**Background**

Archaeologists survey fields with metal detectors and ground radar, mostly on foot. They need a two-seat electric buggy that drives itself along parallel lines with both sensors, and that a person can drive to and from the site. It works in fields, in rain, mud and dust. About 20 are built a year, at a middle price.

**Goals**

- Carry 340 kg of people and equipment under a shelter, and 3 kg of detector.
- Search the ground before the wheels press it. Underside of the coils adjustable from 50 to 150 mm above ground, and raised to at least 500 mm for travel.
- Stay within 100 mm of the planned line.
- Reach 30 km/h. Start, climb and hold on a 1 in 10 slope of soft soil, laden.
- Work 4 hours at 4 km/h on firm grass, and recharge overnight.
- Stop within 3 m from 6 km/h on command from the driver, someone walking behind, or a remote operator.
- Let a person steer and brake at any moment, also without power.

**Constraints**

- 48 V drive of 5 kW; charging from 230 V, 16 A.
- At most 5.0 m long with sensors, 1.5 m wide, 1.9 m high without whip aerials, and 800 kg empty.
- At least 150 mm of ground clearance under the chassis; turning circle at most 9 m over the tyres.
- Detector: two coils 300 mm across, with clamps for round 25.4 mm bars. At least 300 mm clear between them, and 600 mm from the vehicle's fixed metal.
- Radar antenna: 340 x 960 x 160 mm, 13 kg, its underside at most 200 mm above ground.
- The maker is a small builder of special vehicles with a general metal, machine and plastics shop. The trade's usual suppliers of castings, mouldings, gears, coatings, vehicle parts and electronics are at hand.

The designer's answer:

## What soft ground asks

1. **Design load.** I budget 630 kg empty, so 970 kg or 9.5 kN laden. With an assumed rolling resistance of 0.08 on soft soil, a 1 in 10 slope asks 0.95 + 0.76 = 1.7 kN at the tyres. Firm grass, at 0.05, asks 0.48 kN.

2. **Steered front wheels, driven rear wheels.** Skid steering saves the steering gear, but each turn would drag tyres carrying 9.5 kN sideways over the ground to be studied. Wheelbase is 1800 mm and track 1120 mm. The motor sits at the rear, about 3 m from the coils.

## Keeping metal away from the coils

3. **Plastic boom.** Two PVC pipes, 25.4 x 3 mm, carry the head 885 mm from their pivot. Aluminium is stiffer, but it would put moving metal beside the coils.

4. **Lift strut near the head.** It holds the boom 775 mm from the pivot, which leaves 110 mm overhanging. Held at 400 mm, 5 kg at the head would bend the pipes down by about 42 mm; here it is about 2 mm. The price is a steel rod end about 0.25 m from the coils' edges. Even 9 kg at the head asks only 9 x 9.81 x 0.855 / 0.208 = 360 N of the 1500 N actuator. Its self-locking screw holds the boom without power.

## Torque without a wheel-sized gear

5. **Two gear stages, 21:62 and 17:71.** Together they give 12.33:1. One stage with a 17-tooth pinion of module 2.5 would need a wheel 524 mm across, 43 mm from the ground. At 95 % efficiency the motor's 60 N m peak becomes 703 N m, or 2.3 kN at the 305 mm tyres. Its continuous 16 N m gives 614 N. The gears are case-hardened 16MnCr5 in oil. The bought differential is rated at 750 N m. The motor's 60 N m brake, closing at speed, loads it with up to 60 x 12.33 / 0.95 = 779 N m, so a 50 N m brake must replace it.

6. **Rear axle on an A-frame, one ball joint and a Panhard rod.** Two arms fixed rigidly to the axle would twist its tube whenever one wheel rises. This axle can roll by about 4° each way without twisting. The payload puts 2.7 kN on it. The springs stand 310 mm from the ball joint and the axle 410 mm, so two springs of 100 N/mm sink 2700 x 410/310 / 200 = 18 mm of their 40 mm.

7. **Front wishbones.** Upper and lower arms are one folded part, used four times. Ground sleeves turn in lined bushes, so wear falls mostly on replaceable parts. I estimate 520 N m on the spindle in a full stop: 520,000 / 3142 mm³ = 165 MPa at the 31.75 mm bearing seat, and 285 MPa in the radius beside it. S355 this thick yields at 335 MPa, so bumps and fatigue must be worked out before release.

## Two drivers on one set of controls

8. **Steering motor on the column.** A worm drive would be smaller, but it would lock the hand wheel when power fails. A hollow-shaft motor turns the column directly and runs free when dead. Its 24 N m peak on a 7.5 mm pinion radius gives 3.2 kN at the rack. Turning both tyres at a standstill takes about 2.0 kN straight ahead and 2.6 kN near full lock, assuming half the laden weight in front and a friction of 0.7. That exceeds the continuous 1.6 kN, so it is for short moves only.

9. **One brake pedal, pulled or pressed.** The 4.75:1 pedal turns 400 N of foot force into 1900 N on a 17.46 mm master cylinder, or 79 bar. The actuator's 750 N, at 100 mm against the push rod's 40 mm, gives 1875 N. It pulls through a long clevis, so a foot can always press further. Two hydraulic circuits serve front and rear.

10. **Stops in series.** Key, dash button, tail button and remote relay form one loop. Opening it cuts traction, boom and steering power and closes the motor's spring brake. The brake actuator keeps its supply unless the key is off.

## 180 kg of batteries under two seats

11. **Six 8 V lead-acid batteries.** They store 48 x 170 = 8.2 kWh. Lithium would be lighter, but the price is middling and 800 kg leaves room. They stand in one row across the frame, low and between the axles. Both cushions lift off with one lid, held by two knurled screws. Four batteries lift straight out; the end ones first slide inward. Charging frees hydrogen, so the vent openings under the seats have yet to be sized.

12. **Cables and hoses.** Power units sit on a shelf behind the seats, with splash walls toward the tyres. The motor's leads hang in a loop so the axle can move. The floor loom and rear brake pipes run above the rails' underside. Each front hose is clipped to wishbone and knuckle, so it follows stroke and lock.

## Twenty bodies a year

13. **Welded tube frame.** A sprung load of 7 kN spread over the wheelbase bends each main rail by 7000 x 1.8 / 8 / 2 = 790 N m. In 63.5 x 38.1 x 3 mm S355 tube that is 82 MPa, about twice that on a bump.

14. **Formed skins.** Injection moulds for panels this large don't pay at 20 a year. ABS sheet, 3 mm, is vacuum formed with 4° of general draft so that it leaves the mould, then trimmed and drilled.

## Making

- Frame, brackets and suspension: sawn tube and laser-cut plate, welded and powder coated.
- Gears: turned, hobbed, case-hardened, ground in bores and on seats.
- Gear case: two halves milled from plate, since a casting pattern doesn't pay.
- Half shafts: 42CrMo4 bar, milled, induction hardened and ground.
- Guard: stainless tube, bent and welded.
- Floor, panels and control box: aluminium sheet, cut and folded where needed.
- Boom joints, clevis and collars: printed in ASA.
- Seats: skinned foam from closed moulds.
- Bought: motors, actuators, differential, bearings, brakes, dampers, wheels, batteries, electronics, lamps, pipe fittings and sensors.

## Assembly

1. Weld and coat the frame.
2. Build the rear axle aside and hang it.
3. Fit front suspension, rack, column and steering motor.
4. Fit floor, firewall, pedals and brakes.
5. Fit the power shelf, control box and splash walls.
6. Fit seat pans and backs, body, radar, posts, screens, lamps and canopy.
7. Bolt on guard and boom, then the wheels.
8. Lower the batteries, end ones first; fit clamps and fuse.
9. Close the deck and the battery lid.

For service, the deck comes off by four screws.

## Check against the brief

The changes asked for above and below aren't yet in the model that follows. Belts, rollover frame, wider detector head, higher radar arms and weaker motor brake hold up its release; the spring setting can wait for the first vehicle.

- **Payload, 340 kg and 3 kg:** carried at rest by the spring and boom figures above. Not shown on bumps; stresses in deck, seats and rear axle must be worked out.
- **48 V, 5 kW, charging from 230 V, 16 A:** met; 6 x 8 V, a motor rated 5 kW, and a charger drawing about 25 x 58 / 0.9 / 230 = 7 A.
- **Speed:** met on hard roads; 30 km/h needs about 3200 rpm of the motor's 6000, and 2.3 kW at a rolling resistance of 0.02. Not shown on firm grass: at 690 kg empty, with an assumed drag area of 1.5 m², it asks (505 + 62) N x 8.3 m/s / 0.95 = 5.0 kW, the whole rating. Rolling resistance must be measured first.
- **Slope:** to be tested. The peak of 2.3 kN exceeds the 1.7 kN needed, but the motor can give it only for a short time, and the rear tyres' grip on soft soil is unknown. The 60 N m motor brake holds 2.4 kN, a 50 N m one 2.0 kN.
- **Four hours:** to be tested. With 80 % of the charge, 70 % drive efficiency and 300 W of electronics I expect about 6.
- **Overnight charge:** met; 136 Ah and about 15 % loss take 6.3 hours at 25 A, and with a usual 3 to 4 hours of finishing about 10.
- **Line within 100 mm:** to be tested.
- **Stop within 3 m:** to be tested. A full 51 mm actuator stroke at 60 mm/s, then 0.5 g, gives 1.7 m.
- **Driver can take over:** met; without power the hand wheel turns freely, with up to about 2600 x 0.0075 / 0.156 = 125 N at the rim at a standstill, plus friction in the gear, and the pedal works the brakes directly. Against the running steering motor it takes up to 24 / 0.156 = 154 N at the rim, until the pedal or a stop button ends the run.
- **Size:** met; 4.45 m long with the boom level, 1.34 m wide over the cable pouch with the wheels straight, 1.69 m high over the roof camera. The wider head and higher roof asked for below make it at least 1.42 m wide and 1.79 m high.
- **Mass:** met on the 630 kg budget. Adding up the parts suggests nearer 690 kg; to be weighed.
- **Clearance:** missed laden, and to be tested; 182 mm empty with the tyres drawn round, about 155 mm laden, and tyre squash uses up the margin: with half the empty weight behind, a rear tyre's (3.1 + 2.7) / 2 = 2.9 kN on an assumed 200 N/mm takes 15 mm and leaves 140 mm. The springs' preload rings must be wound up to win back at least 10 mm, at the cost of droop. Over bumps it is less.
- **Turning circle:** about 7.8 m over the tyres from an estimated 29° at the outer wheel; to be tested. The lowered detector frame sweeps about 9.4 m, and about 9.7 m once the coils are moved out.
- **Coils:** heights and distances met; underside from about 35 mm up to about 800 mm, 390 mm apart, and at search height at least 680 mm ahead of the fixed metal. Searching before the wheels press the ground is missed in part: the coils run ahead, but the tyres' tracks lie mostly outside their width. The coils must move out from 345 to 560 mm off the centre line, ahead of the tyres; the head grows to at least 1.42 m wide, and full cover then takes at least four offset passes.
- **Radar:** met; 138 mm above ground.
- **Rain, mud and dust:** to be tested.
- **Middle price:** not costed; the parts list must be priced before release.

Weak spots, open until cured or agreed with the buyer:

- Soft soil asks 0.76 kN even on the level, above the motor's continuous 614 N. Long laden passes there need pauses. The motor's maker must state how long it gives 20 N m here and 44 N m on the slope; if too short, the gear ratio must rise.
- The strut's steel rod, and the threaded inserts for the head's clamp screws about 0.1 m from the coils, may disturb the detector; this must be tested, and if so, a glass-fibre rod extension and plastic threads must replace them.
- The gap between the coils is wider than one coil, so full cover takes at least three offset passes, and at least four once the coils are moved out. Those four overlap by only 300 - 1120 / 4 = 20 mm, which lines 10 mm off already use up, so the number of passes must be set from the measured line error.
- Raising the boom fully takes 35 seconds.
- The radar's height is fixed, and laden it hangs at about 100 mm, the lowest point behind the coils. Its arms must be folded to hold it 40 mm higher, still under 200 mm when empty.
- Headroom is 906 mm above the unpressed cushion, short for a tall person. Longer posts would let the roof and its antenna sway more, so the rollover frame asked for below must carry the roof 100 mm higher, at 1.79 m overall.
- There are no belts and no rollover frame, so travel speed should be limited on rough ground. Two seat belts must be added, and a steel rollover frame that reaches down to the chassis in place of the canopy posts and rear pillars, since the beam under these pillars would bend in a rollover; the strength of belts and frame has to be worked out and load-tested, and their weight comes out of the 110 kg left below 800 kg.

design.py (build123d, millimetres) builds the pieces and their assembly, and ends with product, the parts list, where each made piece names the folder of its shop programs. Its other words: bodies: what moves as one, the first standing still; joins: how the copies of a body hold; joints: a tree, each at 0 in the pose drawn; stops: copies that meet at the end of a range; loops: pins that close a linkage; couples: gears, screws, belts and cables; followers: pushed along until they touch; rolls: how it runs on the floor; springs: their two ends; cables: drawn only; order: each copy with the way it comes from, and how far; show: about six seconds of the product at work; along: threaded on before the wire is fixed; bends: pressed aside as the other moves; carries: the load of its use; yearly: how many are made in a year; spec: the ratings, loads, sizes and flows of such a product; drives: what moves each axis; tools: tool points with their payload; unit: two parts of one bought reducer or screw. Part 1 of 8:

FILE: design.py
"""Autonomous archaeology survey vehicle: a two-seat electric buggy with a detector boom and a ground radar.

X runs forward from the rear axle, Y to the left, Z up from the ground.
"""

import functools
import math
from contextlib import contextmanager

from build123d import *


UP, DOWN, AHEAD, BACK, LEFT, RIGHT = Vector(0, 0, 1), Vector(0, 0, -1), Vector(1, 0, 0), Vector(-1, 0, 0), Vector(0, 1, 0), Vector(0, -1, 0)
SIDES = {"left": 1, "right": -1}
ON_BASE = (Align.CENTER, Align.CENTER, Align.MIN)
UNDER = (Align.CENTER, Align.CENTER, Align.MAX)

# ---- Wheels: 195/65 R14 on 14 x 6J rims, four bolts on a 100 circle
WHEELBASE, TRACK = 1800, 1120
TYRE_R, TYRE_W, RIM_R, BEAD_R, RIM_OFFSET = 305, 195, 194, 178, 25
WHEEL_PCD, WHEEL_BORE, SPOKES, TREAD_BLOCKS = 100, 57, 7, 48
AXLE_Z, HUB_FACE = TYRE_R, TRACK / 2 + RIM_OFFSET

# ---- Stock: sheet and plate in the shop's gauges, box tube with rounded corners
THIN, SHEET, PLATE, THICK, EAR, WEB = 1.9, 3.04, 4.76, 6.35, 9.53, 12.7
TUBE, DEEP, LOW, TUBE_WALL, TUBE_R = 38.1, 63.5, 25.4, 3, 4
HALF = TUBE / 2
PITCH = {3: 0.5, 4: 0.7, 5: 0.8, 6: 1, 8: 1.25, 10: 1.5, 12: 1.75, 16: 2}
CLEARANCE = {3: 3.4, 4: 4.5, 5: 5.5, 6: 6.6, 8: 9, 10: 11, 12: 13.5}
CLINCH = {4: (5.4, 7.9, 2), 5: (6.4, 8.7, 2), 6: (8.7, 11, 4)}  # shank, body, height
RIVET_NUTS = {5: (7, 5.6, 6.4, 11.9), 6: (9, 7.2, 7.4, 13.9)}  # hole, bore of the neck, depths at which the thread starts and ends
LUG_T, TOOTHED_T = 0.8, 0.6  # ring terminal and toothed washer M5
HEX_HEADS = {10: (16, 6.4), 12: (18, 7.5)}  # across flats, height
SHOULDERS = {6: (5, 9.5, 10, 4.5, 3), 10: (8, 13, 16, 7, 5)}  # ISO 7379 by shoulder: thread, its length, head, its height, socket
GROMMETS = {20: (16, TUBE_WALL), 25: (19, THIN), 32: (25, PLATE), 35: (28, THIN), 40: (32, SHEET)}  # by hole: bore, sheet
LEAD_IN, WELD_GAP, GLUE_GAP, FLANGE = 0.5, 0.1, 0.1, 10
TIGHT, SLIDING, CASE_GRIP, SEAT_GRIP, KEY_GRIP = 0.014, 0.02, 0.024, 0.044, 0.03  # a journal m5, a spindle g6, a seat in the gear case N7, in a hub P7, a keyway P9
SHRINK, WHEEL_SHRINK, CASE_SLIP, END_FLOAT = 0.05, 0.04, 0.012, 0.3  # a rear hub and the counter wheel on their shafts; the floating seats of the gear case, H7, and their room endwise
BEARINGS = {6001: (12, 28, 8), 6004: (20, 42, 12), 6009: (45, 75, 16), 6204: (20, 47, 14), 6206: (30, 62, 16)}  # bore, outside, width; those of the rear axle have C3 clearance
TAPERS = {30204: (20, 47, 15.25, 14, 12), "LM67048": (31.75, 59.131, 15.875, 16.764, 11.811)}  # bore, outside, overall, cone, cup
TAPER_CORNERS, CUP_SHOULDERS = {30204: (1, 1), "LM67048": (3.5, 1.3)}, {30204: 40, "LM67048": 51}  # radii at the back of cone and cup; the bore that backs the cup
KEYS = {6: (6, 3.5, 2.8), 8: (7, 4, 3.3)}  # DIN 6885 by width: height, depth in the shaft, depth in the hub

SKIN, DRAFT = 3, 4
# Front wing: outlines are (x, z) on a flat side, or (x, y, z) on the flare
WING_Y, WING_NOSE, WING_TRIM, WING_SKEW = 590, 2182, (1345, 565), 7.5
WING_SIDE = [(1345, 335), (1428, 335), (1478, 560), (1570, 715), (1641, 745), (1641, 884), (1345, 884)]
WING_SHOULDER = [(1392, 580, 346), (1438, 582, 640), (1540, 600, 806), (1770, 616, 816), (1990, 614, 796), (WING_NOSE, 598.4, 762), (WING_NOSE, 598.4, 586),
                 (2132, 600, 586), (2048, 606, 662), (1800, 610, 682), (1592, 608, 666), (1507, 598, 540), (1454, 584, 346)]
WING_WAIST = [(1412, 349), (1468, 568), (1564, 712), (1790, 730), (2054, 712), (2179, 655), (2179, 589), (2133, 589), (2049, 664), (1800, 684), (1591, 668), (1504, 541), (1451, 349)]
WING_LIP = [(1417, 351), (1473, 560), (1570, 703), (1792, 720), (2056, 701), (2176, 640), (2176, 591), (2134, 591), (2050, 666), (1800, 686), (1590, 670), (1502, 542), (1449, 351)]
WAIST_Y, LIP_Y = 630, 644
WING_SCREWS, WING_FOOT, WING_STAY_W = [(1409, 846), (1530, 852)], (1376, 378), 30
# Bonnet: stations are (x, half width, height of the crown)
BONNET = [(1650, 556, 955), (1780, 537, 955), (1930, 509, 933), (2184, 452, 835)]
BONNET_SILL, BONNET_TILT = 853, 4
LOUVRES, LOUVRE_PITCH, LOUVRE_X, LOUVRE_PANEL, LOUVRE_FRAME = 7, 21, 2062, (160, 490), (174, 560)
COWL_X, COWL_Y, COWL_Z = (1472, 1637), 574, (890, 955)
CHANNEL_Y, CHANNEL_DEPTH, CHANNEL_EDGE = (330, 380), 10, (1668, 22)  # cowl and bonnet lie lower between their shoulders: half widths of floor and brim; x and radius of its rear edge
# Grille, lamps and bumpers: outlines are (y, z) on the left half
BOSS_D, BOSS_L = 15.875, 47
GRILLE_X, GRILLE = (WING_NOSE + 2, WING_NOSE + BOSS_L + SHEET), [(608, 580), (608, 764), (492, 768), (470, 792)]
LAMP_Z, HEADLAMP_Y, HEADLAMP_D, LAMP_HOLE, AMBER_Y, AMBER = 670, 358, 150, 120, 520, (84, 132)
SLOTS, SLOT_PITCH, SLOT, SLOT_RIM = 7, 70, (44, 136), (10, 2)  # rim: wide, high
BUMPER_X, BUMPER = (2143, 2256), [(350, 352), (430, 450), (500, 470), (500, 566)]
BUMPER_WINDOW, BUMPER_RIB_Z = (395, 515, 70, 50), (412, 478)
REAR_BUMPER_X, REAR_BUMPER = (-345, -457.05), [(612, 465), (612, 570)]
# Rear side with its pillar and flare
SIDE_Y, SIDE_TRIM = 600, 558
REAR_SIDE = [(-385, 592), (-300, 592), (-190, 716), (200, 716), (318, 585), (396, 326), (745, 326), (745, 630), (540, 640), (345, 790), (285, 935), (250, 1356), (142, 1356), (116, 945), (-385, 945)]
REAR_SHOULDER = [(-368, 606, 600), (-278, 606, 600), (-175, 606, 682), (185, 606, 682), (290, 606, 565), (372, 606, 340), (440, 592, 340), (372, 594, 660), (190, 606, 832), (-364, 612, 832), (-367, 606, 640)]
REAR_WAIST = [(-322, 603), (-280, 603), (-176, 684), (186, 684), (292, 566), (374, 343), (416, 343), (332, 592), (208, 730), (-225, 730), (-322, 640)]
REAR_LIP = [(-316, 605), (-282, 605), (-177, 686), (187, 686), (294, 567), (376, 345), (410, 345), (325, 586), (203, 720), (-215, 720), (-316, 636)]
CANOPY_X, CANOPY_Y, CANOPY_Z = (142, 1350), 560, (1548, 1608)
GRIP_AT, GRIP = (450, 1572), (140, 20)  # (x, z) of the slot in each side of the canopy
RELIEF_X, RELIEF_Y, RELIEF_RISE = (560, 1240), CANOPY_Y + 5.5, 9.5  # ahead of the grip the rim is cut higher, with a step for a ramp

# ---- Welded frame
RAIL_Y, RAIL_Z, FRAME_Y, BAY_Y, DASH_POST_Y = 260, 300, 550, 380, 420
FRAME_TOP, SILL_Y = RAIL_Z + DEEP / 2, FRAME_Y - HALF
SEAT_X, FLOOR_BAR_X, DASH_X, BAY_X, TAIL_X = (410, 724), 1075, 1425, 195, -361
NOSE_BEAM_X = WING_NOSE - SKIN - HALF
NOSE_X = NOSE_BEAM_X - TUBE
SEAT_Z, DECK_Z, PILLAR_Z, DASH_Z, NOSE_Z, BEARER_Z = 630, 945, 1343, 868, 700, 830
PILLAR_Y = SIDE_Y - SKIN - HALF
AERIAL_Y = SIDE_TRIM - 16
STAY_L, STAY_Z, REAR_STAY_Z = BUMPER_X[1] - SKIN - THICK - NOSE_X - HALF, 465, 517
BRACE_RUN, BEARER_END = 200, 1740
BRACE_L = BRACE_RUN * math.sqrt(2)
WING_PLATE, BUMPER_PLATE, REAR_PLATE = (166, 42), (600, 160), (110, 70)
SPACER_D = 25  # the bolts of guard and radar clamp steel spacers, and the bumpers lie free round these
PILLAR_D, PILLAR_X, NOSE_PILLAR_D, NOSE_PILLAR = 25.4, (1550, 1708), 19.05, (2153, 350)
LAMP_BOSS_Y = (264, 444)

# ---- Front suspension: every pivot is a ground sleeve in two flanged bushes, which a bolt clamps between the cheeks
PIVOT_D, PIVOT_PLAY, BUSH_OD, BUSH_L, BUSH_FLANGE = 20, 0.03, 23, 21.5, (30, 1.5)
FORK, PIVOT_HOLE, PIVOT_SPACER = 95, 12.3, (24, 12)  # inside width of a wishbone or knuckle
PIVOT_BOLTS, PIVOT_THREAD = {"Pivot screw": 150, "Kingpin screw": 160}, (12, 36)  # ISO 4014, by length: their shanks are plain for 105 and 115 at least
PIVOT_BOSS, KINGPIN_BOSS, BOSS_R, EAR_R, EYE_R = (31.75, 91.6), (38.1, 91.6), 26, 24, 14
ARM_Y, ARM_Z, ARM_L, ARM_R, ARM_BEND, ARM_WEB = 190, (210, 400), 220, 22, 6, (36, 182)
ARM_TOP = ARM_R + ARM_BEND + PLATE
KINGPIN_Y, KNUCKLE_WEB, KNUCKLE_TOP, STEERING_ARM, STUD_SEAT = 472, 30, 72, (136, 44), 18  # at the height of the axle; the arm's top lies under the tie rod's ball
CASTER, INCLINATION = 5, 9  # 27 of trail, 40 of scrub radius
CARRIER_T, CARRIER_SEAM, CARRIER_CORNERS = 19.05, 82, (18, 5)  # it takes the braking force flatwise; radii under and over the kingpin boss
BULKHEAD = [(202, 182), (216, 198), (216, 252), (RAIL_Y - HALF, 268), (RAIL_Y - HALF, 332), (216, 352), (216, 640), (262, 692), (306, 698), (306, 740), (200, 740)]
GUSSET, GUSSET_Z = 100, (RAIL_Z - 24, RAIL_Z + 24)
DAMPER_L, DAMPER_STROKE, DAMPER_GAP, DAMPER_SEATS, PISTON = 270, 27, 25.4, (62, 222), 135
FRONT_BODY = 180  # the bump rubber meets the body after 14 of the 27 of stroke
FRONT_EYE, FRONT_DAMPER_LEAN = (350, 455), 14  # (y, z)

# ---- Rear suspension: an A-frame on one ball joint and a Panhard rod, so that the axle rises and rolls
SWING, REAR_EYE = (SEAT_X[0], 220), (100, 280)  # (x, z)
SWING_L, SWING_DROP = math.hypot(SWING[0], AXLE_Z - SWING[1]), math.degrees(math.atan2(AXLE_Z - SWING[1], SWING[0]))
SWING_GAP, SWING_BEARING, SWING_BOSS, TONGUE_R = 44, (42, 16, 35.5), (57.15, 30), 38  # bearing GE 25: outside, width, ball
CIRCLIP, CIRCLIP_GROOVE = (1.75, 4.1, 5.9, 7.1), (44.5, 1.85)  # DIN 472, 42 x 1.75: thickness, width, lugs, gap; its groove's diameter and width
LEG_X, LEG_Y, ARM_FLANGE, ARM_BOLT_Z, SWING_NOSE = (60, 362), (200, 24), (64, 136), 52, (110, 78)  # a leg's ends, from the axle toward the ball joint
LEG_L, LEG_ANGLE = math.dist(*zip(LEG_X, LEG_Y)), math.degrees(math.atan2(LEG_Y[0] - LEG_Y[1], LEG_X[1] - LEG_X[0]))
PANHARD_X, PANHARD_Y, PANHARD_D, PANHARD_EYE, ROD_END = -150, (-BAY_Y, 290), 25.4, 18, (44, 66)  # rod end: from its ball to the rod, and to the end of its shank
PANHARD_L, PANHARD_FOOT, PANHARD_STAY_Z = PANHARD_Y[1] - PANHARD_Y[0], AXLE_Z + 40, (AXLE_Z + 70, SEAT_Z - HALF)
PANHARD_RUN, PANHARD_RISE = 2 * (BAY_Y - HALF), PANHARD_STAY_Z[1] - PANHARD_STAY_Z[0]
PANHARD_STAY_L, PANHARD_SLOPE = math.hypot(PANHARD_RUN, PANHARD_RISE), math.degrees(math.atan2(PANHARD_RISE, PANHARD_RUN))
# The springs carry the empty vehicle as drawn; 340 kg take 18 of the 40 of bump, and the rubber begins at 29
REAR_DAMPER_L, REAR_BUMP, REAR_DROOP, REAR_SEATS, REAR_BODY, BUMP_RUBBER, EYE_BALL = 280, 40, 18, (62, 232), 175, 28, 22

# ---- Hubs, measured outward from the knuckle at the front and from the centre line at the rear
SPINDLE_Y = KINGPIN_Y + KNUCKLE_WEB
HAT, HUB_FLANGE, DISC, DRUM_R = 6, (130, 12), (115, -39, -29), 90
SPINDLE_ROOT, SPINDLE_THREAD, CONE_Z, HUB_SEAL = 45, (96.5, 118), (24, 93.25), (45, 62, 7)
SPINDLE_BACK, SPINDLE_COLLAR, SPINDLE_RADIUS, HUB_BARREL = 5, (50, 15), 3, 74  # the root stands out behind the web for a second weld; collar: diameter, end
SPINDLE_PITCH, CASTLE, SPLIT_PIN, SPLIT_PIN_Z = 1.5, (13, 19, 4.5), 4, 112  # DIN 935: height of the hexagon and of the crown, slot
CALIPER_BOLTS, CALIPER_PORT = [(92, -36), (92, 36)], 118
AXLE_TUBE, TUBE_PILOT, AXLE_BORE, AXLE_END_Y, AXLE_SEAL, SEAL_Y = (50.8, 4), 42.6, 37, (490, 540), (40, 52, 7), 515
WHEEL_SEAT, HALF_SHAFT_BAR, HALF_SHAFT, HUB_KEY = BEARINGS[6206][0], 31.75, (13, 598), (8, 40, 576)  # key: width, length, middle
SHOULDER_Y, COLLAR_L, COLLAR_SHRINK = AXLE_END_Y[1] - BEARINGS[6206][2], 18, 0.07  # the collar behind the wheel's bearing holds 20 kN
SPLINE, SPLINE_END, SPLINE_RUN_OUT = (6, 26, 32, 6), 60, (4, 50)  # ISO 14, 6 x 26 x 32: count, minor and major diameter, width; the gaps rise so much in such a length
SPLINE_PLAY, SPLINE_ROOT, SPLINE_CORNER = 0.02, 25, 0.762  # centred on its flanks, f9; the diameter and the radius at their foot
SEAT_START, SEAT_RADIUS = SHOULDER_Y - COLLAR_L, 25  # the seat of a half shaft runs out into the bar with this radius
BACKPLATE_PCD, HUB_END, CAP_D, CAP_Z = 90, 600, 156, 72

FAST, SLOW = (2, 21, 62), (2.5, 17, 71)  # module, pinion, wheel
COUNTER_X = SLOW[0] * (SLOW[1] + SLOW[2]) / 2
MOTOR_X = COUNTER_X + FAST[0] * (FAST[1] + FAST[2]) / 2
FINAL_RATIO = FAST[2] / FAST[1] * SLOW[2] / SLOW[1]
BACKLASH, GEAR_LINE, GEAR_PLAY, DOWEL_D = 0.15, 55, 0.03, 6
CASE_W, CASE_POCKET, CASE_R, BEARING_Y = 66, 42, (112, 88), 43
RING_Y, RING_PCD, FAST_Y, CARRIER_D = (-16, 10), 106, (14, 34), 86
AXLE_PCD, MOTOR_PCD, CASE_PCD, CASE_SPIGOT, MOTOR_SPIGOT = 92, 150, 208, 62, 52
CASE_SEATS = [(0, 6009, (CASE_SPIGOT, CASE_W)), (COUNTER_X, 6204, (40, CASE_W - 7))]  # x, bearing, and the diameter and depth of the room behind it
TRACTION, MOTOR_SHAFT, MOTOR_KEY, COUNTER_KEY = (170, 290), 19, (6, 20, 24.5), (8, 25, 28.5)
SHAFT_D, MOTOR_BRAKE_R, DRAIN_R, OIL_LEVEL = 25, 82, 84, 125  # the level plug stands so many degrees behind the drain: the counter wheel dips 15, three tooth depths

# ---- Steering
HAND_WHEEL, HAND_WHEEL_R, COLUMN_RAKE = (850, 300, 1082), 170, 34
COLUMN_D, COLUMN_TUBE, COLUMN_JOINT, STEER_MOTOR = 19.05, (-462, -156.35), -575, (150, -150, -76)  # along the column from the hand wheel
COLUMN_SEAT, ROOT_SEAT, BUSH_SEAT_L = 22.5, 20, 26  # reamed for the bushes of the column and of the boom
STEER_PCD, ROTOR_PIN, WHEEL_HUB, STEER_LOCK = 100, -62, -45, 505
TRUNNION, YOKE = 17, (28, 44, 58)  # from a joint's centre to the shaft's end, its pin and the hub's end
SLIP_YOKE, SLIP, FLATS = 90, 10, (14, 85)  # the lower end of the 3/4 inch DD shaft floats so far each way; across its flats, their length
COLUMN_CHEEK = (-455, -300, 1320)  # from and to along the column; x of its end on the support
RACK_AT, RACK_RAKE, RACK_D, RACK_BAR, RACK_HALF, RACK_TRAVEL = (WHEELBASE - STEERING_ARM[0], 0, 366), 45, 22, 22.225, 208, 67
RACK_MODULE, PINION_TEETH, PINION_SHIFT, PINION_Y, PINION_JOINT = 1.25, 12, 0.35, 92, -110
RACK_FLAT, RACK_LASH = 8, 0.03  # the teeth stand on a flat so far from the axis, 17 wide at their pitch line; the yoke takes up their backlash
RACK_PITCH = RACK_FLAT - RACK_MODULE
PINION_Z = RACK_PITCH + RACK_MODULE * (PINION_TEETH / 2 + PINION_SHIFT)
RACK_TEETH, PINION_FACE, TIP_BEARING, CAP_SCREW_Y = 41, 27, -23, 29
RACK_TOOTHED, FLAT_CORNER = RACK_TEETH * math.pi * RACK_MODULE, 3
RACK_YOKE, YOKE_PLAY, YOKE_SPRING = (22, 7, 34), 0.1, (12, 2, 13)  # diameter, and its ends under the rack's axis; spring: outside, wire, fitted length, where it gives 230 N
YOKE_SCREW, YOKE_REACH, HOUSING_SCREW_Y = (24, 1.5, 20), 16, 26  # diameter, pitch, length; the key reaches it through the beam
RACK_BUSH, RACK_ROOM, COVER_D, COVER_WALL, COVER_IN = (25, 20), 24, 31.75, 2, 10
RACK_SPIGOT, BELLOWS = (32, 7), (85, 18, 25, 11)  # bellows: reach beyond the ball, least and greatest radius, folds
RACK_END, RACK_FOOT = RACK_HALF - RACK_TRAVEL - RACK_SPIGOT[1], 55
HOUSING_X, HOUSING_Y, HOUSING_TOP, GUIDE = (-42, 30), 56, 46, (44, 44, 22)
TIP_TIGHT, RING_GRIP = 0.009, 0.025  # the tip journal k5; the seats of the steering gear and of the axle ends N7
PINION_BORES = [(BEARINGS[6004][1] - RING_GRIP, HOUSING_X[0] + BEARINGS[6004][2]), (30, -TIP_BEARING - BEARINGS[6001][2]), (BEARINGS[6001][1] - RING_GRIP, -TIP_BEARING), (22, 2 - TIP_BEARING)]  # d, down to x
BALL_Y = RACK_HALF + 20
TIE_ROD = KINGPIN_Y - STEERING_ARM[1] - BALL_Y

# ---- Pedals and brake
FIREWALL_X, FLOOR_Z = DASH_X - HALF, FRAME_TOP + SHEET
PEDAL, PEDAL_SWING, PUSH_ROD_UP, PULL_UP, PEDAL_PAD = (1305, 260, 370), 28, 40, 100, (-58, 190)
PAD_SIZE, FOOT_SWITCH = (55, 90, 12), 6  # the pad's rubber holds a switch, which feels a foot and not the actuator
MASTER, CHAMBERS, PISTON_BALL, CLEVIS = (17.46, 150), {"rear": 85, "front": 125}, 14, (20, 16)  # bore and length of the master cylinder; 400 N on the pad give 79 bar, 0.75 g when laden
PORT_L, RESERVOIR, RESERVOIR_AT = 24, (70, 60, 50), (120, 690)  # (y, z) on the cab's side of the firewall
PORTS = {**{f"{end} feed": (z, BACK) for end, z in CHAMBERS.items()},
         **{f"{side} {end}": (CHAMBERS[end] + shift * s, RIGHT) for end, shift in (("rear", -8), ("front", 8)) for side, s in SIDES.items()}}
PEDAL_GAP, PEDAL_HUB, PEDAL_SCREWS, LEVER_R, LEVER_KNEE, FLANGE_SCREW_Y = 50 - 2 * PLATE, 22.225, (-62, 45), 12, 160, 32
BRAKE_POST_Y, BRAKE_POST_Z = 62, (430, 530)  # each side of the master cylinder; heights of their screws
PULL_PIN = PEDAL[0] - LEVER_R - 3 - FIREWALL_X  # behind the lever, so that a foot can press the pedal away from it
ACCELERATOR, TREADLE, TREADLE_SWING = (1290, 120), (-30, 20, 50), 15  # treadle: x and z of its hinge, and its slope
STEP_W, SHAFT_NOTCH = (55, 65), (190, 345, 625)

# ---- Seats, canopy and cab
SEAT_Y, PAN_Y, PAN_X, SEAT_LEAN, CUSHION_Y = 310, 240, (322, 790), 10, 208
LID_X, LID_Y, BATTERY_WINDOW = 419, 516, (274, 1020)  # both cushions come off with the lid; four batteries lift straight out, and then the end ones slide inward
PAN_TOP_X, DECK_FRONT = BAY_X + 8, BAY_X - 5  # the deck ends short of the seats' flanges and comes off by four screws
FOAM = {  # span of X, half width, thickness, X of the cross seam
    "Seat cushion": ((6, PAN_X[1] - PAN_X[0]), CUSHION_Y, 72, 340),
    "Backrest": ((84, 492), CUSHION_Y, 90, 372),
    "Headrest": ((500, 650), 125, 76, None),
}
BOLSTER_Y, BOLSTER_RISE = 105, 8  # the seams of the side bolsters, and how far these stand above the middle
REST_ROD, REST_ROD_Y = (11.112, 140, 620), 60  # measured up the seat's back
HIP_D, HIP_UP, HIP_RUN, HIP_BEND = 22.225, 185, 325, 50
POST, POST_FOOT, POST_HEAD, REAR_POST_Y = (57.15, 38.1), (DASH_X, 530), (1275, 505), 425
POST_PAD, POST_SCREW_Y, POST_REACH = (DEEP, 46), 10, 15  # each end of a post stands on a pad, and two screws clock it
TIE, TIE_HEAD, POST_TIES, REAR_POST_TIE, BAR_TIES = (4.8, 1.3), (8, 5.6), (125, 630), 85, (-370, -170)  # cable ties: wide, thick; their places up the posts and along the top bar
ROOF_PAD, ROOF_BAR_X, ROOF_PAD_Y = 10, (660, 1070), 205
ROOF_Z = CANOPY_Z[1] - SKIN - ROOF_PAD - LOW
MONITOR, MONITOR_AT, MONITOR_LEAN = (520, 245, 38), (1461, 195, 978), 30
TABLET, TABLET_AT, TABLET_LEAN = (330, 205, 26), (1236, 0, 1395), 22
LAPTOP, LAPTOP_AT = (245, 380, 20), (1205, -205)
LAPTOP_LID = Pos(LAPTOP[0] / 2 - 8, 0, LAPTOP[2]) * Rot(0, 18, 0)
COIL_R, COIL_D, PEG_D, PEG_THREAD, PEG_Z = 212, 22, 16, (-18, -2), 1322

# ---- Guard, boom and sensor head
GUARD_X, GUARD_Y, GUARD_Z, GUARD_D, GUARD_BEND = 2305, 145, (400, 796), 22.225, 35
GUARD_BOLTS = [(GUARD_Y - 30, STAY_Z + k * 55) for k in (-1, 1)]  # (y, z)
LOOP_Z, LOOP_Y, LOOP_D, LOOP_BEND = (590, 776), 445, 15.875, 55
HOOP_Z, HOOP_Y, HOOP_D, HOOP_BEND = (612, 754), (385, 590), 12.7, 30
BOOM_ROOT, BOOM_DROP, BOOM_Y, BOOM_L, TIE_X, LUG_Y = (2298, 0, 342), 11, 107, 885, 775, 160
PIPE, PIPE_WALL, SOCKET, SOCKET_IN, SOCKET_OUT = 25.4, 3, 33, 14, 36
ROOT_HALF, BOOM_AXLE, JOINT_W, JOINT_SOCKET, JOINT_BOSS = LUG_Y - 2.3, 15.875, 44, (20, 50), 28
ACTUATOR_PIN, CLEVIS_UP, CLEVIS_W, ROD_GAP, ACTUATOR_SHUT, BOOM_RANGE = (2330, 0, 560), 45, 40, 30 - 2 * PLATE, 505, (-4, 55)
HEAD_TILT, HEAD_SWING, HEAD_X, HEAD_Y, STOP_FINGER = 17, (-25, 15), 155, 490, (30, 6)  # finger: degrees wide, long
SEARCH_COIL, SEARCH_COIL_AT, DETECTOR = (300, 26), (20, 345, -66), Rot(0, 35, 0)
RADAR, RADAR_AT, RADAR_ARM_W, RADAR_BOLT_X = (340, 960, 160), (-910, 0, 300), 100, 100
RADAR_BOLTS = [(BAY_Y + i * 34, REAR_STAY_Z + k * 18) for i in (-1, 1) for k in (-1, 1)]  # (y, z)

# ---- Power and control bay
BATTERY, BATTERY_PITCH, TRAY = (260, 180, 250), 181, (270, 1098, 40)
BATTERY_X, TERMINAL, POLE_D, FOOT, STUD = sum(SEAT_X) / 2, (70, 50, 18), 18, 8, 16
CLAMP_Y, CLAMP_L, CLAMP_SCREW, POST_FUSE = 295, 380, 165, (70, 32, 32)  # the fuse's holder: from the post to its outlet, width, height
TWO_STUDS, CONTROLLER_STUDS = [(-18, 0), (18, 0)], (-70, -35, 0, 35, 70)
SHELF_Z, SHELF_Y, WALL_SCREW_X, WALL_SCREW_Z = SEAT_Z + SHEET, BAY_Y + HALF - 0.5, (-250, -50, 120), (720, 820)
RELAY, FUSE_STUDS = (50, 44, 45), [(68, -15), (68, 15)]
BAY_UNITS = {  # centre on the shelf; length, width, height
    "Motor controller": ((50, 120), (190, 165, 75)),
    "Main contactor": ((105, -70), (70, 60, 85)),
    "Charger": ((-70, -312), (280, 160, 90)),
    "Converter": ((-190, 330), (190, 90, 55)),
    "Auxiliary battery": ((60, 330), (150, 98, 95)),
    "Fuse box": ((-190, 240), (170, 60, 40)),
    "Key relay": ((10, 242), RELAY),
    "Stop relay": ((-5, -65), RELAY),
    "Steering relay": ((-5, -150), RELAY),
}
INLET_AT, TAIL_STOP_AT, TAIL_EARTH_AT, EARTH_AT = (-120, 850), (120, 850), (-200, 850), (-300, -340)  # (y, z) on the tail panel; (x, y) on the shelf
ISOLATOR_Z, ISOLATOR_D, ISOLATOR_SCREW, ISOLATOR_STUD = 800, 50, 36, (13, -56)
BOX, BOX_AT, LID_SKIRT, LID_PLAY, GASKET = (230, 360, 80), (-210, 10), 24, 0.3, (10, 3, 2)  # gasket: wide, thick, squeezed
BOX_UNITS = {"Computer": ((-22, -100), (110, 150, 50)), "Satellite receiver": ((-25, 18), (100, 70, 36))}
LOOM_HOLE, LOOM_Y, WAY_X, PACK_WAY_Y, MOTOR_WAY_Y = 40, -200, 185, 70, 240  # four ways lead down through the shelf
PIPE_Y, PIPE_D, CLIP_X, CLIP_T, CLIP_FOOT = 200, 5, (SEAT_X[1], FLOOR_BAR_X, DASH_X), 1, 10
HOSE_D, HOSE_X, HOSE_UNION, UNION_AT = 8, WHEELBASE - 37, (10, 18, 26), (60, 450)  # union: thread, its length, the ferrule's; (y, z) of its bracket
ARM_CLIP_Y, KNUCKLE_CLIP_X, BEAM_CLIP_Y = 315, 10, (190, 35)
CLIPS = {"Loom clip": (33, 18), "Pipe clip": (2 * PIPE_D + 3, PIPE_D + 0.4), "Hose clip": (HOSE_D + 0.4, HOSE_D + 0.4)}  # room inside: wide, high
LANES = {"supply": (-9, -4.5), "steering supply": (0, -4.5), "actuators": (9, -4.5), "stop": (-13.3, 0.7), "lamps": (-7.5, 4.5), "data": (0, 4.5), "controls": (7.5, 4.5), "can": (13.3, 0.7)}  # in the floor loom
TAIL_WAY_Y, TAIL_WAY_Z, TAIL_WAY_D = 300, 662, 25
ROOF_WAY, NOSE_WAY, DASH_WAY, PLATE_WAY_D = (152, 870), (-200, 700), (1368, -150), 32  # (x, z) in the right splash wall, (y, z) in the bulkheads, (x, y) in the dash plate
JUNCTION, ROOF_JUNCTION_Y, FRONT_JUNCTION, FRONT_JUNCTION_AT, RADIO = (130, 36, 34), -300, (170, 70, 40), (-200, 560), (160, 50, 60)
DASH_SWITCHES = {"Stop button": (1270, 55), "Key switch": (1190, 55),
                 **{f"{name} switch": (1105 + 40 * k, 12) for k, name in enumerate(("Indicator", "Light", "Mode", "Direction"))}}
GRILLE_CAMERA, BUMPER_WAY = (45, 96), (-45, 445)
BOX_WAYS, BOX_WAY_Z, BOX_WAY_D = (-100, 0, 112), 30, 35
TERMINAL_X, BOARD_TERMINALS = 66, {"supply": -35, "front": -2, "relays": 32.5}
BOARD, BOARD_AT, BOARD_HOLES, STANDOFF = (150, 100, 2), (-10, 112), (140, 90), 10

# ---- Keyed sockets, each drawn with its plug in it; behind a panel a socket passes a hole that is wider than its key
PLUG, LEAD_HOLE = (12, 16), 14


def sockets(centre, out, *leads, along=AHEAD, pitch=20):
    """A row on one face of a unit; None leaves a place free."""
    return {lead: (Vector(centre) + along * pitch * (k - (len(leads) - 1) / 2), out) for k, lead in enumerate(leads) if lead}


SOCKETS = {
    "Motor controller": sockets((0, 45, 75), UP, "can", "key", "coil", "controls", "motor", pitch=30) | sockets((-75, 10, 75), UP, "interlock"),
    "Charger": sockets((140, 58, 57), AHEAD, "interlock"),
    "Main contactor": sockets((0, 19, 85), UP, "coil"),
    "Key relay": sockets((0, 0, RELAY[2]), UP, "key", "loop", along=LEFT, pitch=26),
    "Stop relay": sockets((0, 0, RELAY[2]), UP, "loop", "run", along=LEFT, pitch=26),
    "Steering relay": sockets((0, 13, RELAY[2]), UP, "coil"),
    "Fuse box": sockets((-20, -15, 40), UP, "right lamp", "radar", "roof", "computer", pitch=30) | sockets((-5, 15, 40), UP, "left lamp", "front", "steering", "board", pitch=30)
    | sockets((85, 0, 26), AHEAD, "roof lamps", "lamps", along=LEFT, pitch=32),
    "Computer": sockets((55, 0, 18), AHEAD, None, "radar", "roof", None, "front", "supply", "can", along=LEFT, pitch=17) | sockets((55, 64, 29), AHEAD, "steering")
    | sockets((-55, 40, 18), BACK, "board", "receiver", along=LEFT),
    "Satellite receiver": sockets((50, 0, 22), AHEAD, "antenna", None, "whip", along=LEFT, pitch=16) | sockets((-50, -18, 18), BACK, "computer"),
    "Front junction box": sockets((0, -FRONT_JUNCTION[1] / 2, 20), RIGHT, "stop", "supply", "lamps", "data", "controls", "actuators", "can")
    | sockets((0, FRONT_JUNCTION[1] / 2, 20), LEFT, "wing camera", "right amber", "right headlamp", "detector", "boom", "grille camera", "left headlamp", "left amber", pitch=19)
    | sockets((40, 0, FRONT_JUNCTION[2]), UP, "steering", "brake switch", "brake") | sockets((0, 0, 0), DOWN, None, "laptop", "monitor", "selectors", "key", "accelerator", "foot", pitch=24),
    "Junction box": sockets((0, JUNCTION[1] / 2, 17), LEFT, "tablet", "Twin camera", "Bullet camera", "Beacon", "Light bar", "radio", pitch=19) | sockets((0, 0, JUNCTION[2]), UP, None, "supply", "data", "lamps"),
    "Radio": sockets((0, RADIO[1] / 2, 20), LEFT, "right aerial", "stop in", "stop out", "left aerial", pitch=30) | sockets((-50, -RADIO[1] / 2, 40), RIGHT, "supply"),
    "Traction motor": sockets((35, TRACTION[0] / 2 + 6, TRACTION[1] - 70), AHEAD, "U", "V", "W", along=UP, pitch=22),
    "Motor brake": sockets((MOTOR_BRAKE_R - 1, 0, TRACTION[1] + 16), AHEAD, "lead"),
    "Steering motor": sockets((0, 2 - STEER_MOTOR[0] / 2, STEER_MOTOR[1] + 20), RIGHT, "supply", "can"),
    "Brake actuator": sockets((0, 0, 150), UP, "lead"),
    "Brake reservoir": sockets((0, -15, 0), DOWN, "rear", "front", pitch=30),
    "Accelerator base": sockets((66, 0, 16), AHEAD, "lead"),
    "Laptop": sockets((LAPTOP[0] / 2, 85, 9), AHEAD, "supply", "video", along=LEFT, pitch=70),
    "Monitor": sockets((-MONITOR[0] / 2, -45, 8 - MONITOR[2]), BACK, "video", "supply", along=LEFT, pitch=24),
    "Tablet": sockets((-90, 70, 0), UP, "lead"),
    "Ground radar": sockets((110, -TAIL_WAY_Y, 0), UP, "supply", "data", along=LEFT),
    "Headlamp": sockets((0, 0, -44), DOWN, "lead"),
    "Amber lamp": sockets((0, -30, 0), DOWN, "lead"),
    "Grille camera": sockets((0, -4, 0), DOWN, "lead"),
    "Light bar": sockets((232, 0, 0), DOWN, "lead"),
    **{piece: sockets((0, 0, 0), DOWN, "lead") for piece in ("Tail lamp", "Bullet camera", "Twin camera", "Satellite antenna", "Whip aerial", "Beacon")},
}


# ======== Places, joins and hole series ========

PLACES, HOLES, BODIES, JOINS, ORDER = {}, {}, {"frame": []}, [], []
BENCHES = [ORDER]


def facing(origin, z_dir, x_dir=None):
    return Plane(origin, x_dir=x_dir, z_dir=z_dir).location


def point(at, x=0, y=0, z=0):
    return (at * Pos(x, y, z)).position


def way(at, x=0, y=0, z=1):
    return point(at, x, y, z) - at.position


def circle_of(at, d, count, start=45):
    return [at * Rot(0, 0, start + 360 * k / count) * Pos(d / 2, 0) for k in range(count)]


def place(piece, at, body="frame", **joins):
    """One more copy of the piece; weld=, press=, glue= and so on name the copies that it is joined to."""
    PLACES.setdefault(piece, []).append(at)
    copy = f"{piece}-{len(PLACES[piece])}"
    BODIES.setdefault(body, []).append(copy)
    JOINS.extend([copy, other, kind] for kind, others in joins.items() for other in ([others] if isinstance(others, str) else others))
    return copy


def where(copy):
    piece, _, number = copy.rpartition("-")
    return PLACES[piece][int(number) - 1]


def put(names, *moves):
    """A step of the assembly; the moves lead from the copies' place outward."""
    BENCHES[-1].append({"put": names, "path": [tuple(m) for m in moves]} if len(moves) > 1 else {"put": names, "from": tuple(moves[0].normalized()), "travel": moves[0].length})
    return names


def fit(piece, at, *moves, body="frame", **joins):
    return put([place(piece, at, body, **joins)], *(moves or [UP * 150]))[0]


def fit_unit(parts, at, *moves):
    """The parts of one bought unit, {piece: body}, go in together."""
    return put([place(piece, at, body) for piece, body in parts.items()], *moves)


@contextmanager
def aside(name, *moves):
    """Built on a bench of its own, then brought in whole."""
    BENCHES.append([])
    yield
    steps = BENCHES.pop()
    BENCHES[-1].append({"group": name, "steps": steps})
    put(["@" + name], *moves)


def hole(copy, at, d, top, bottom, pitch=0):
    """A hole along the Z of a place in the product, handed to the piece that it runs through; with a pitch it is tapped."""
    local = where(copy).inverse() * at
    ends = [point(local, z=z) for z in (top, bottom)]
    known = HOLES.setdefault(copy.rpartition("-")[0], [])
    if not any(d == size and (ends[0] - a).length + (ends[1] - b).length < 0.01 for a, b, size, _ in known):
        known.append((*ends, d, pitch))


def screws(kind, d, length, spots, grip, through, into=None, reach=None, body="frame", pitch=None, singly=False, travel=None, clear=None, reach_d=None, onward=()):
    """Screws whose heads bear at the spots, with their clearance holes, their tapped holes and, in a tube, the hole that the driver reaches through."""
    pitch = pitch or PITCH[d]
    for spot in spots:
        for copy in through:
            hole(copy, spot, clear or CLEARANCE[d], 0.5, -grip)
        if into:
            hole(into, spot, d, -grip + 0.01, -length - 1.5 * pitch, pitch)
        if reach:
            hole(reach, spot, reach_d or 2 * d + 2, TUBE, 1)
    names = [place(f"{kind} M{d}x{length}", spot, body) for spot in spots]
    for step in [[name] for name in names] if singly else [names]:
        put(step, way(spots[0]) * (travel or length + (TUBE if reach else 10)), *onward)
    return names


def has(step, copy):
    return copy in step.get("put", ()) or any(has(inner, copy) for inner in step.get("steps", ()))


def rivet_nuts(tube, d, spots, grip, covers):
    """Nuts in the wall of a tube, set before the pieces that cover them go on."""
    for spot in spots:
        hole(tube, spot, RIVET_NUTS[d][0], 0.5 - grip, -grip - TUBE_WALL - 1)
    names = [place(f"Rivet nut M{d}", spot * Pos(0, 0, -grip), crimp=tube) for spot in spots]
    first = next(k for k, step in enumerate(ORDER) if any(has(step, copy) for copy in covers))
    ORDER.insert(first, {"put": names, "from": tuple(way(spots[0])), "travel": 20})


def tube_screws(kind, d, spots, grip, through, tube, **words):
    """The shortest screws that pass the whole thread of their rivet nuts."""
    rivet_nuts(tube, d, spots, grip, through)
    screws(kind, d, next(length for length in (16, 20, 25, 30) if length >= grip + RIVET_NUTS[d][3]), spots, grip, through, **words)


def grommet(sheet, at, d):
    """In a cable's hole; the place is on the sheet's near face."""
    hole(sheet, at, d, 1, -GROMMETS[d][1] - 1)
    fit(f"Grommet {d}", at, way(at) * 12, snap=sheet)


def clip_on(piece, host, at, body="frame", tube=False):
    """A clip and its screw, at a place on the host's face; gives the middle of the room inside it."""
    (wide, high), spot = CLIPS[piece], at * Pos(0, 0, CLIP_T)
    clip = fit(piece, spot, way(at) * 30, body=body)
    if tube:
        tube_screws("Cap screw", 5, [spot], CLIP_T, [clip], host)
    else:
        screws("Cap screw", 5, 10, [spot], CLIP_T, [clip], host, body=body)
    return point(at, CLIP_FOOT + wide / 2, 0, high / 2)


def socket_holes(unit, panels, depth):
    """For the sockets on the back of a unit that lies on these panels."""
    for at, out in SOCKETS[unit.rpartition("-")[0]].values():
        for panel in panels if out == DOWN else ():
            hole(panel, where(unit) * Pos(at), LEAD_HOLE, 1, -depth - 1)


def panel_switch(piece, panel, at, thickness):
    hole(panel, at, 22.3, 1, -thickness - 1)
    name = fit(piece, at, way(at) * 60)
    fit("Panel nut", at * Pos(0, 0, -thickness) * Rot(180, 0, 0), way(at) * -55)
    return name


def earth_stud(sheet, at, thickness):
    """A clinch stud on bare metal, with a toothed washer, the lead's ring terminal and a lock nut; gives the place where the lead leaves."""
    hole(sheet, at, 5, 1, -thickness - 1)
    fit("Earth stud", at * Pos(0, 0, -thickness), way(at) * -25, press=sheet)
    for piece, z in (("Toothed washer", 0), ("Ring terminal", TOOTHED_T), ("Lock nut M5", TOOTHED_T + LUG_T)):
        fit(piece, at * Pos(0, 0, z), way(at) * 20)
    return at * Pos(16, 0, TOOTHED_T + 2.5)


def hinge_screw(d, length, spot, through, play, body="frame"):
    """A shoulder screw as long as its fork is wide, and its lock nut."""
    for copy in through:
        hole(copy, spot, d + play, 0.5, -length - 0.5)
    fit(f"Shoulder screw {d}x{length}", spot, way(spot) * (length + 20), body=body)
    fit(f"Lock nut M{SHOULDERS[d][0]}", spot * Pos(0, 0, -length) * Rot(180, 0, 0), way(spot) * -25, body=body)


def clinch(sheet, d, spots, grip, thickness):
    """Nuts in the far face of a thin sheet, for screws whose heads bear at the spots."""
    for spot in spots:
        hole(sheet, spot, CLINCH[d][0], 0.5 - grip, -grip - thickness - 0.5)
        fit(f"Clinch nut M{d}", spot * Pos(0, 0, -grip - thickness) * Rot(180, 0, 0), way(spot) * -15, press=sheet)


def bolt(d, length, spot, grip, through, body="frame", fit_d=None, kind="Hex bolt", nut_way=()):
    """A bolt and its lock nut, which may have a longer way in."""
    for copy in through:
        hole(copy, spot, fit_d or CLEARANCE[d], 0.5, -grip - 0.5)
    name = fit(f"{kind} M{d}x{length}", spot, way(spot) * (length + 5), body=body)
    fit(f"Lock nut M{d}", spot * Pos(0, 0, -grip) * Rot(180, 0, 0), *(nut_way or [way(spot) * -25]), body=body)
    return name


def copies(piece, shape):
    return [at * shape for at in PLACES[piece]]


# ======== Sketches and features that many pieces share ========


def rod(a, b, d):
    return Solid.make_cylinder(d / 2, (Vector(b) - Vector(a)).length, Plane(a, z_dir=Vector(b) - Vector(a)))


def tap_drill(d, pitch):
    return round(d - pitch + 0.01, 1)


def hole_series(piece):
    """Cuts the piece's screw and pin holes; the tap drill runs two pitches past a thread. A bought unit gets its sockets too."""
    for at, out in SOCKETS.get(piece, {}).values():
        key = at + Plane(at, z_dir=out).x_dir * (PLUG[0] / 2 - 0.4)
        add([rod(at, at + out * PLUG[1], PLUG[0]), rod(key, key + out * PLUG[1] * 0.75, 2)])
    holes = HOLES.get(piece, [])
    pilots = [rod(top, bottom + (bottom - top).normalized() * 2 * pitch, tap_drill(d, pitch)) for top, bottom, d, pitch in holes if pitch]
    for cutters in ([rod(top, bottom, d) for top, bottom, d, _ in holes], pilots):
        if cutters:
            add(cutters, mode=Mode.SUBTRACT)


def bend_radius(thickness):
    return {THIN: 2, SHEET: 4, PLATE: ARM_BEND, EAR: 20}[thickness]


def hexagon(flats):
    return Face(Wire.make_polygon([Vector(flats / math.sqrt(3), 0).rotate(Axis.Z, 60 * k) for k in range(6)]))


def belt(*wheels):
    """The face inside a belt that runs anticlockwise round circles (x, y, r); round a negative r it runs the other way."""
    runs = []
    for (x0, y0, r0), (x1, y1, r1) in zip(wheels, wheels[1:] + wheels[:1]):
        turn = math.atan2(y1 - y0, x1 - x0) - math.acos((r0 - r1) / math.hypot(x1 - x0, y1 - y0))
        out = Vector(math.cos(turn), math.sin(turn))
        runs.append((Vector(x0, y0) + out * r0, Vector(x1, y1) + out * r1))
    edges = []
    for (a, b), (c, _) in zip(runs, runs[1:] + runs[:1]):
        edges += [Edge.make_line(a, b)] + ([Edge.make_tangent_arc(b, b - a, c)] if (c - b).length > 1e-6 else [])
    return Face(Wire(edges))


def outline(points, r=0):
    face = Face(Wire.make_polygon(points))
    face = face if face.normal_at().Z > 0 else Face(Wire.make_polygon(points[::-1]))
    return rounded(face, r) if r else face


def rounded(face, r, which=lambda corner: True):
    return face.fillet_2d(r, [corner for corner in face.vertices() if which(corner)])


def folded(points, thickness, radius):
    """The section of a bent sheet. points: the corners of one of its faces; the metal lies to their left."""
    ways = [(Vector(*b) - Vector(*a)).normalized() for a, b in zip(points, points[1:])]
    lefts = [UP.cross(w) for w in ways]
    far = [Vector(*p) + (a + b) * (thickness / (1 + a.dot(b))) for p, a, b in zip(points, lefts[:1] + lefts, lefts + lefts[-1:])]
    face = Face(Wire.make_polygon([*points, *far[::-1]]))
    for near, other, a, b in zip(points[1:], far[1:], ways, ways[1:]):
        for corner, inside in ((Vector(*near), a.cross(b).Z < 0), (other, a.cross(b).Z > 0)):
            face = face.fillet_2d(radius + (0 if inside else thickness), [face.vertices().sort_by_distance(corner)[0]])
    return face


def contour(*points):
    """The (r, z) outline of a turned piece, anticlockwise, with a lead-in on every square outside corner that isn't marked as sharp."""
    out, sharp, points = [], [len(p) > 2 for p in points], [p[:2] for p in points]
    for k, p in enumerate(points):
        before, after = Vector(*points[k - 1]) - Vector(*p), Vector(*points[(k + 1) % len(points)]) - Vector(*p)
        if p[0] > 0 and not sharp[k] and abs(before.dot(after)) < 1e-6 and before.cross(after).Z < 0 and min(before.length, after.length) > 1.2:
            out += [(p[0] + v.X * LEAD_IN, p[1] + v.Y * LEAD_IN) for v in (before.normalized(), after.normalized())]
        else:
            out.append(p)
    return out


def stepped(outside, inside=()):
    """A contour from rows (diameter, from, to), each list from the bottom up."""
    edge = lambda rows: [(d / 2, z) for d, *span in rows for z in span]
    return contour(*edge(outside), *(edge(inside) or [(0, outside[0][1]), (0, outside[-1][2])])[::-1])


def section(points):
    """An (r, z) outline as a face to revolve about Z."""
    return Face(Wire.make_polygon([(r, 0, z) for r, z in points]))


def radiused(profile, radius, corner):
    """A section with a radius in its corner at (r, z)."""
    return profile.fillet_2d(radius, [profile.vertices().sort_by_distance((corner[0], 0, corner[1]))[0]])


def bore_of(d, low, high):
    """The section of a bore with a lead-in at each end."""
    r = d / 2
    return section([(0, low), (r + LEAD_IN, low), (r, low + LEAD_IN), (r, high - LEAD_IN), (r + LEAD_IN, high), (0, high)])


def teeth(module, count, shift=0, lash=BACKLASH):
    """An involute spur gear of 20 degrees, with a tooth on +X."""
    pressure, pitch_r = math.radians(20), module * count / 2
    base, tip, root = pitch_r * math.cos(pressure), pitch_r + module * (1 + shift), pitch_r - module * (1.25 - shift)
    involute = lambda angle: math.tan(angle) - angle
    thick = (module * (math.pi / 2 + 2 * shift * math.tan(pressure)) - lash) / (2 * pitch_r) + involute(pressure)
    half = lambda r: thick - involute(math.acos(min(base / r, 1)))
    polar = lambda r, angle: Vector(r * math.cos(angle), r * math.sin(angle))
    radii = [root + (tip - root) * k / 6 for k in range(7)]
    edges = []
    for k in range(count):
        middle, step = 2 * math.pi * k / count, 2 * math.pi / count
        rising, falling = ([polar(r, middle + sign * half(r)) for r in radii] for sign in (-1, 1))
        edges += [Edge.make_spline(rising), Edge.make_three_point_arc(rising[-1], polar(tip, middle), falling[-1]), Edge.make_spline(falling[::-1]),
                  Edge.make_three_point_arc(falling[0], polar(root, middle + step / 2), polar(root, middle + step - half(root)))]
    return Face(Wire(edges))


def spline_gap():
    """The corners of the gap on +Y between two splines of a shaft, its floor first."""
    count, _, major, width = SPLINE
    half = (width - SPLINE_PLAY) / 2
    foot, tip = (Vector(half, math.sqrt(r ** 2 - half ** 2)).rotate(Axis.Z, 180 / count) for r in (SPLINE_ROOT / 2, major / 2 + 3))
    return [foot, Vector(-foot.X, foot.Y), Vector(-tip.X, tip.Y), tip]


def hub_keyway(bore, width):
    """DIN 6885 keyway on +X, right through."""
    add(Solid.make_box(bore / 2 + KEYS[width][2], width, 2000, Plane((0, -width / 2, -1000))), mode=Mode.SUBTRACT)


def shaft_keyway(d, width, length, z):
    """DIN 6885 keyway with round ends on +X, its middle at z."""
    slot = belt(*((k * (length - width) / 2, 0, (width - KEY_GRIP) / 2) for k in (-1, 1)))
    extrude(key_seat(d, width, z) * slot, amount=width, dir=AHEAD, mode=Mode.SUBTRACT)


def key_seat(d, width, z):
    return facing((d / 2 - KEYS[width][1], 0, z), AHEAD, UP)


def swing_for(pivot, eye, anchor, length):
    """Degrees, anticlockwise in the plane of the three points, by which an arm turns until its eye is that far from the anchor."""
    arm, base = Vector(*eye) - Vector(*pivot), Vector(*anchor) - Vector(*pivot)
    opening = math.degrees(math.acos((arm.length ** 2 + base.length ** 2 - length ** 2) / (2 * arm.length * base.length)))
    return math.copysign(1, arm.cross(base).Z) * (arm.get_angle(base) - opening)


def reach_at(pivot, eye, anchor, swing):
    """How far the eye is from the anchor when the arm has turned so far."""
    return (Vector(*pivot) + (Vector(*eye) - Vector(*pivot)).rotate(Axis.Z, swing) - Vector(*anchor)).length


# ======== Sculpted skins ========


def inset(outline, by):
    """The anticlockwise outline with its sides moved inward, all by the same or each by its own amount."""
    by = by if isinstance(by, list) else [by] * len(outline)
    ways = [(Vector(*b) - Vector(*a)).normalized() for a, b in zip(outline, outline[1:] + outline[:1])]
    corners = []
    for k, (u, v) in enumerate(outline):
        a, b = ways[k - 1], ways[k]
        shift = (b * by[k - 1] - a * by[k]) / a.cross(b).Z
        corners.append((u + shift.X, v + shift.Y))
    return corners


def eased(points, sizes, closed):
    """Control points of a chain whose corners are rounded, each over its size."""
    chain = []
    for k, (p, size) in enumerate(zip(points, sizes)):
        if closed or 0 < k < len(points) - 1:
            before, after = points[k - 1] - p, points[(k + 1) % len(points)] - p
            chain += [p + before * min(size / before.length, 0.46), p, p + after * min(size / after.length, 0.46)]
        else:
            chain.append(p)
    return chain


def sunk(net, wall):
    """The net of control points, one wall further in."""
    count = len(net[0])
    normals = [[(high[(k + 1) % count] - low[k]).cross(high[k] - low[(k + 1) % count]).normalized() for k in range(count)] for low, high in zip(net, net[1:])]

    def moved(i, k):
        near = [row[j] for row in normals[max(i - 1, 0):i + 1] for j in (k - 1, k)]
        shift = sum(near, Vector()).normalized() * wall
        for _ in range(6):
            shift += sum((n * (wall - n.dot(shift)) for n in near), Vector()) * (1.6 / len(near))
        return net[i][k] - shift

    return [[moved(i, k) for k in range(count)] for i in range(len(net))]

def skin(plane, rings, corners, edges, wall=0, below=0, draft=DRAFT, flat=False):
    """A smooth solid that stands on the plane, in the plane's coordinates. rings: corner points from the shoulder to the top; the sides fall from the shoulder with draft.
    corners, edges: how far each corner and each ring is rounded. The top is flat, or spans straight across from the first half of its ring to the second. With wall: the room inside."""
    rings = [[plane.to_local_coords(Vector(p)) for p in ring] for ring in rings]
    drafts = draft if isinstance(draft, list) else [draft] * len(corners)
    if sum(a.cross(b).Z for a, b in zip(rings[0], rings[0][1:] + rings[0][:1])) < 0:
        rings, corners, drafts = [ring[::-1] for ring in rings], corners[::-1], drafts[-2::-1] + drafts[-1:]
    spread = inset([(p.X, p.Y) for p in rings[0]], [-math.tan(math.radians(d)) for d in drafts])
    foot = [p + (Vector(u, v, p.Z - 1) - p) * (p.Z + 40) for p, (u, v) in zip(rings[0], spread)]
    rows = [eased(ring, corners, True) for ring in [foot, *rings]]
    net = [list(row) for row in zip(*(eased(column, [0, *edges, 0], False) for column in zip(*rows)))]
    net = sunk(net, wall) if wall else net
    net[0] = [p + (q - p) * ((-below - p.Z) / (q.Z - p.Z)) for p, q in zip(*net[:2])]
    count = len(net[0])
    round_spans = [span for k in range(0, count, 3) for span in ((k, k + 1, k + 2), (k + 2, (k + 3) % count))]
    up_spans = [(0, 1), *(span for k in range(1, len(net) - 1, 3) for span in ((k, k + 1, k + 2), (k + 2, k + 3)))]
    faces = [Face.make_bezier_surface([[net[i][k] for k in across] for i in up]) for up in up_spans for across in round_spans]
    rim = lambda row: Wire([Edge.make_bezier(*(row[k] for k in span)) for span in round_spans])
    if flat:
        faces.append(Face(rim(net[-1])))
    else:
        faces += [Face.make_bezier_surface([[net[-1][k] for k in span], [net[-1][count - 1 - k] for k in span]]) for span in round_spans[:len(corners) - 1]]
    solid = Solid(Shell([*faces, Face(rim(net[0]))]))
    return solid if solid.volume > 0 else Solid(solid.wrapped.Complemented())


def both_halves(half):
    """A (y, z) outline that is given on its left half, from the bottom up."""
    return half + [(-y, z) for y, z in reversed(half)]


def oblong(x0, x1, y):
    return [(x0, -y), (x1, -y), (x1, y), (x0, y)]


WING_PLANE = Plane((*WING_TRIM, 0), x_dir=Vector(-1, 0, 0).rotate(Axis.Z, -WING_SKEW), z_dir=LEFT.rotate(Axis.Z, -WING_SKEW))
SIDE_PLANE = Plane((0, SIDE_TRIM, 0), x_dir=BACK, z_dir=LEFT)
BONNET_PLANE = Plane(Pos(BONNET[0][0], 0, BONNET_SILL) * Rot(0, BONNET_TILT, 0))
COWL_PLANE = Plane((COWL_X[0], 0, COWL_Z[0]))
GRILLE_PLANE = Plane((GRILLE_X[0], 0, LAMP_Z), x_dir=LEFT, z_dir=AHEAD)
BUMPER_PLANE = Plane((BUMPER_X[0], 0, BUMPER[0][1]), x_dir=LEFT, z_dir=AHEAD)
REAR_BUMPER_PLANE = Plane((REAR_BUMPER_X[0], 0, REAR_BUMPER[0][1]), x_dir=RIGHT, z_dir=BACK)
CANOPY_PLANE = Plane((CANOPY_X[0], 0, CANOPY_Z[0]))
NOSE_SLOPE = math.degrees(math.atan2(BONNET[2][2] - BONNET[3][2], BONNET[3][0] - BONNET[2][0]))


def crown(x):
    """Height of the bonnet's crown."""
    (x0, _, z0), (x1, _, z1) = next(pair for pair in zip(BONNET, BONNET[1:]) if x <= pair[1][0])
    return z0 + (z1 - z0) * (x - x0) / (x1 - x0)


def swage(length, width, z, high, wall=0):
    """A low rib with gentle flanks; with wall, its hollow."""
    return loft([Pos(0, 0, z + h - wall) * RectangleRounded(length - 2 * by, width - 2 * by, 7.9 - by) for h in (-0.5, high) for by in [2.5 * h + 0.2 * wall]])
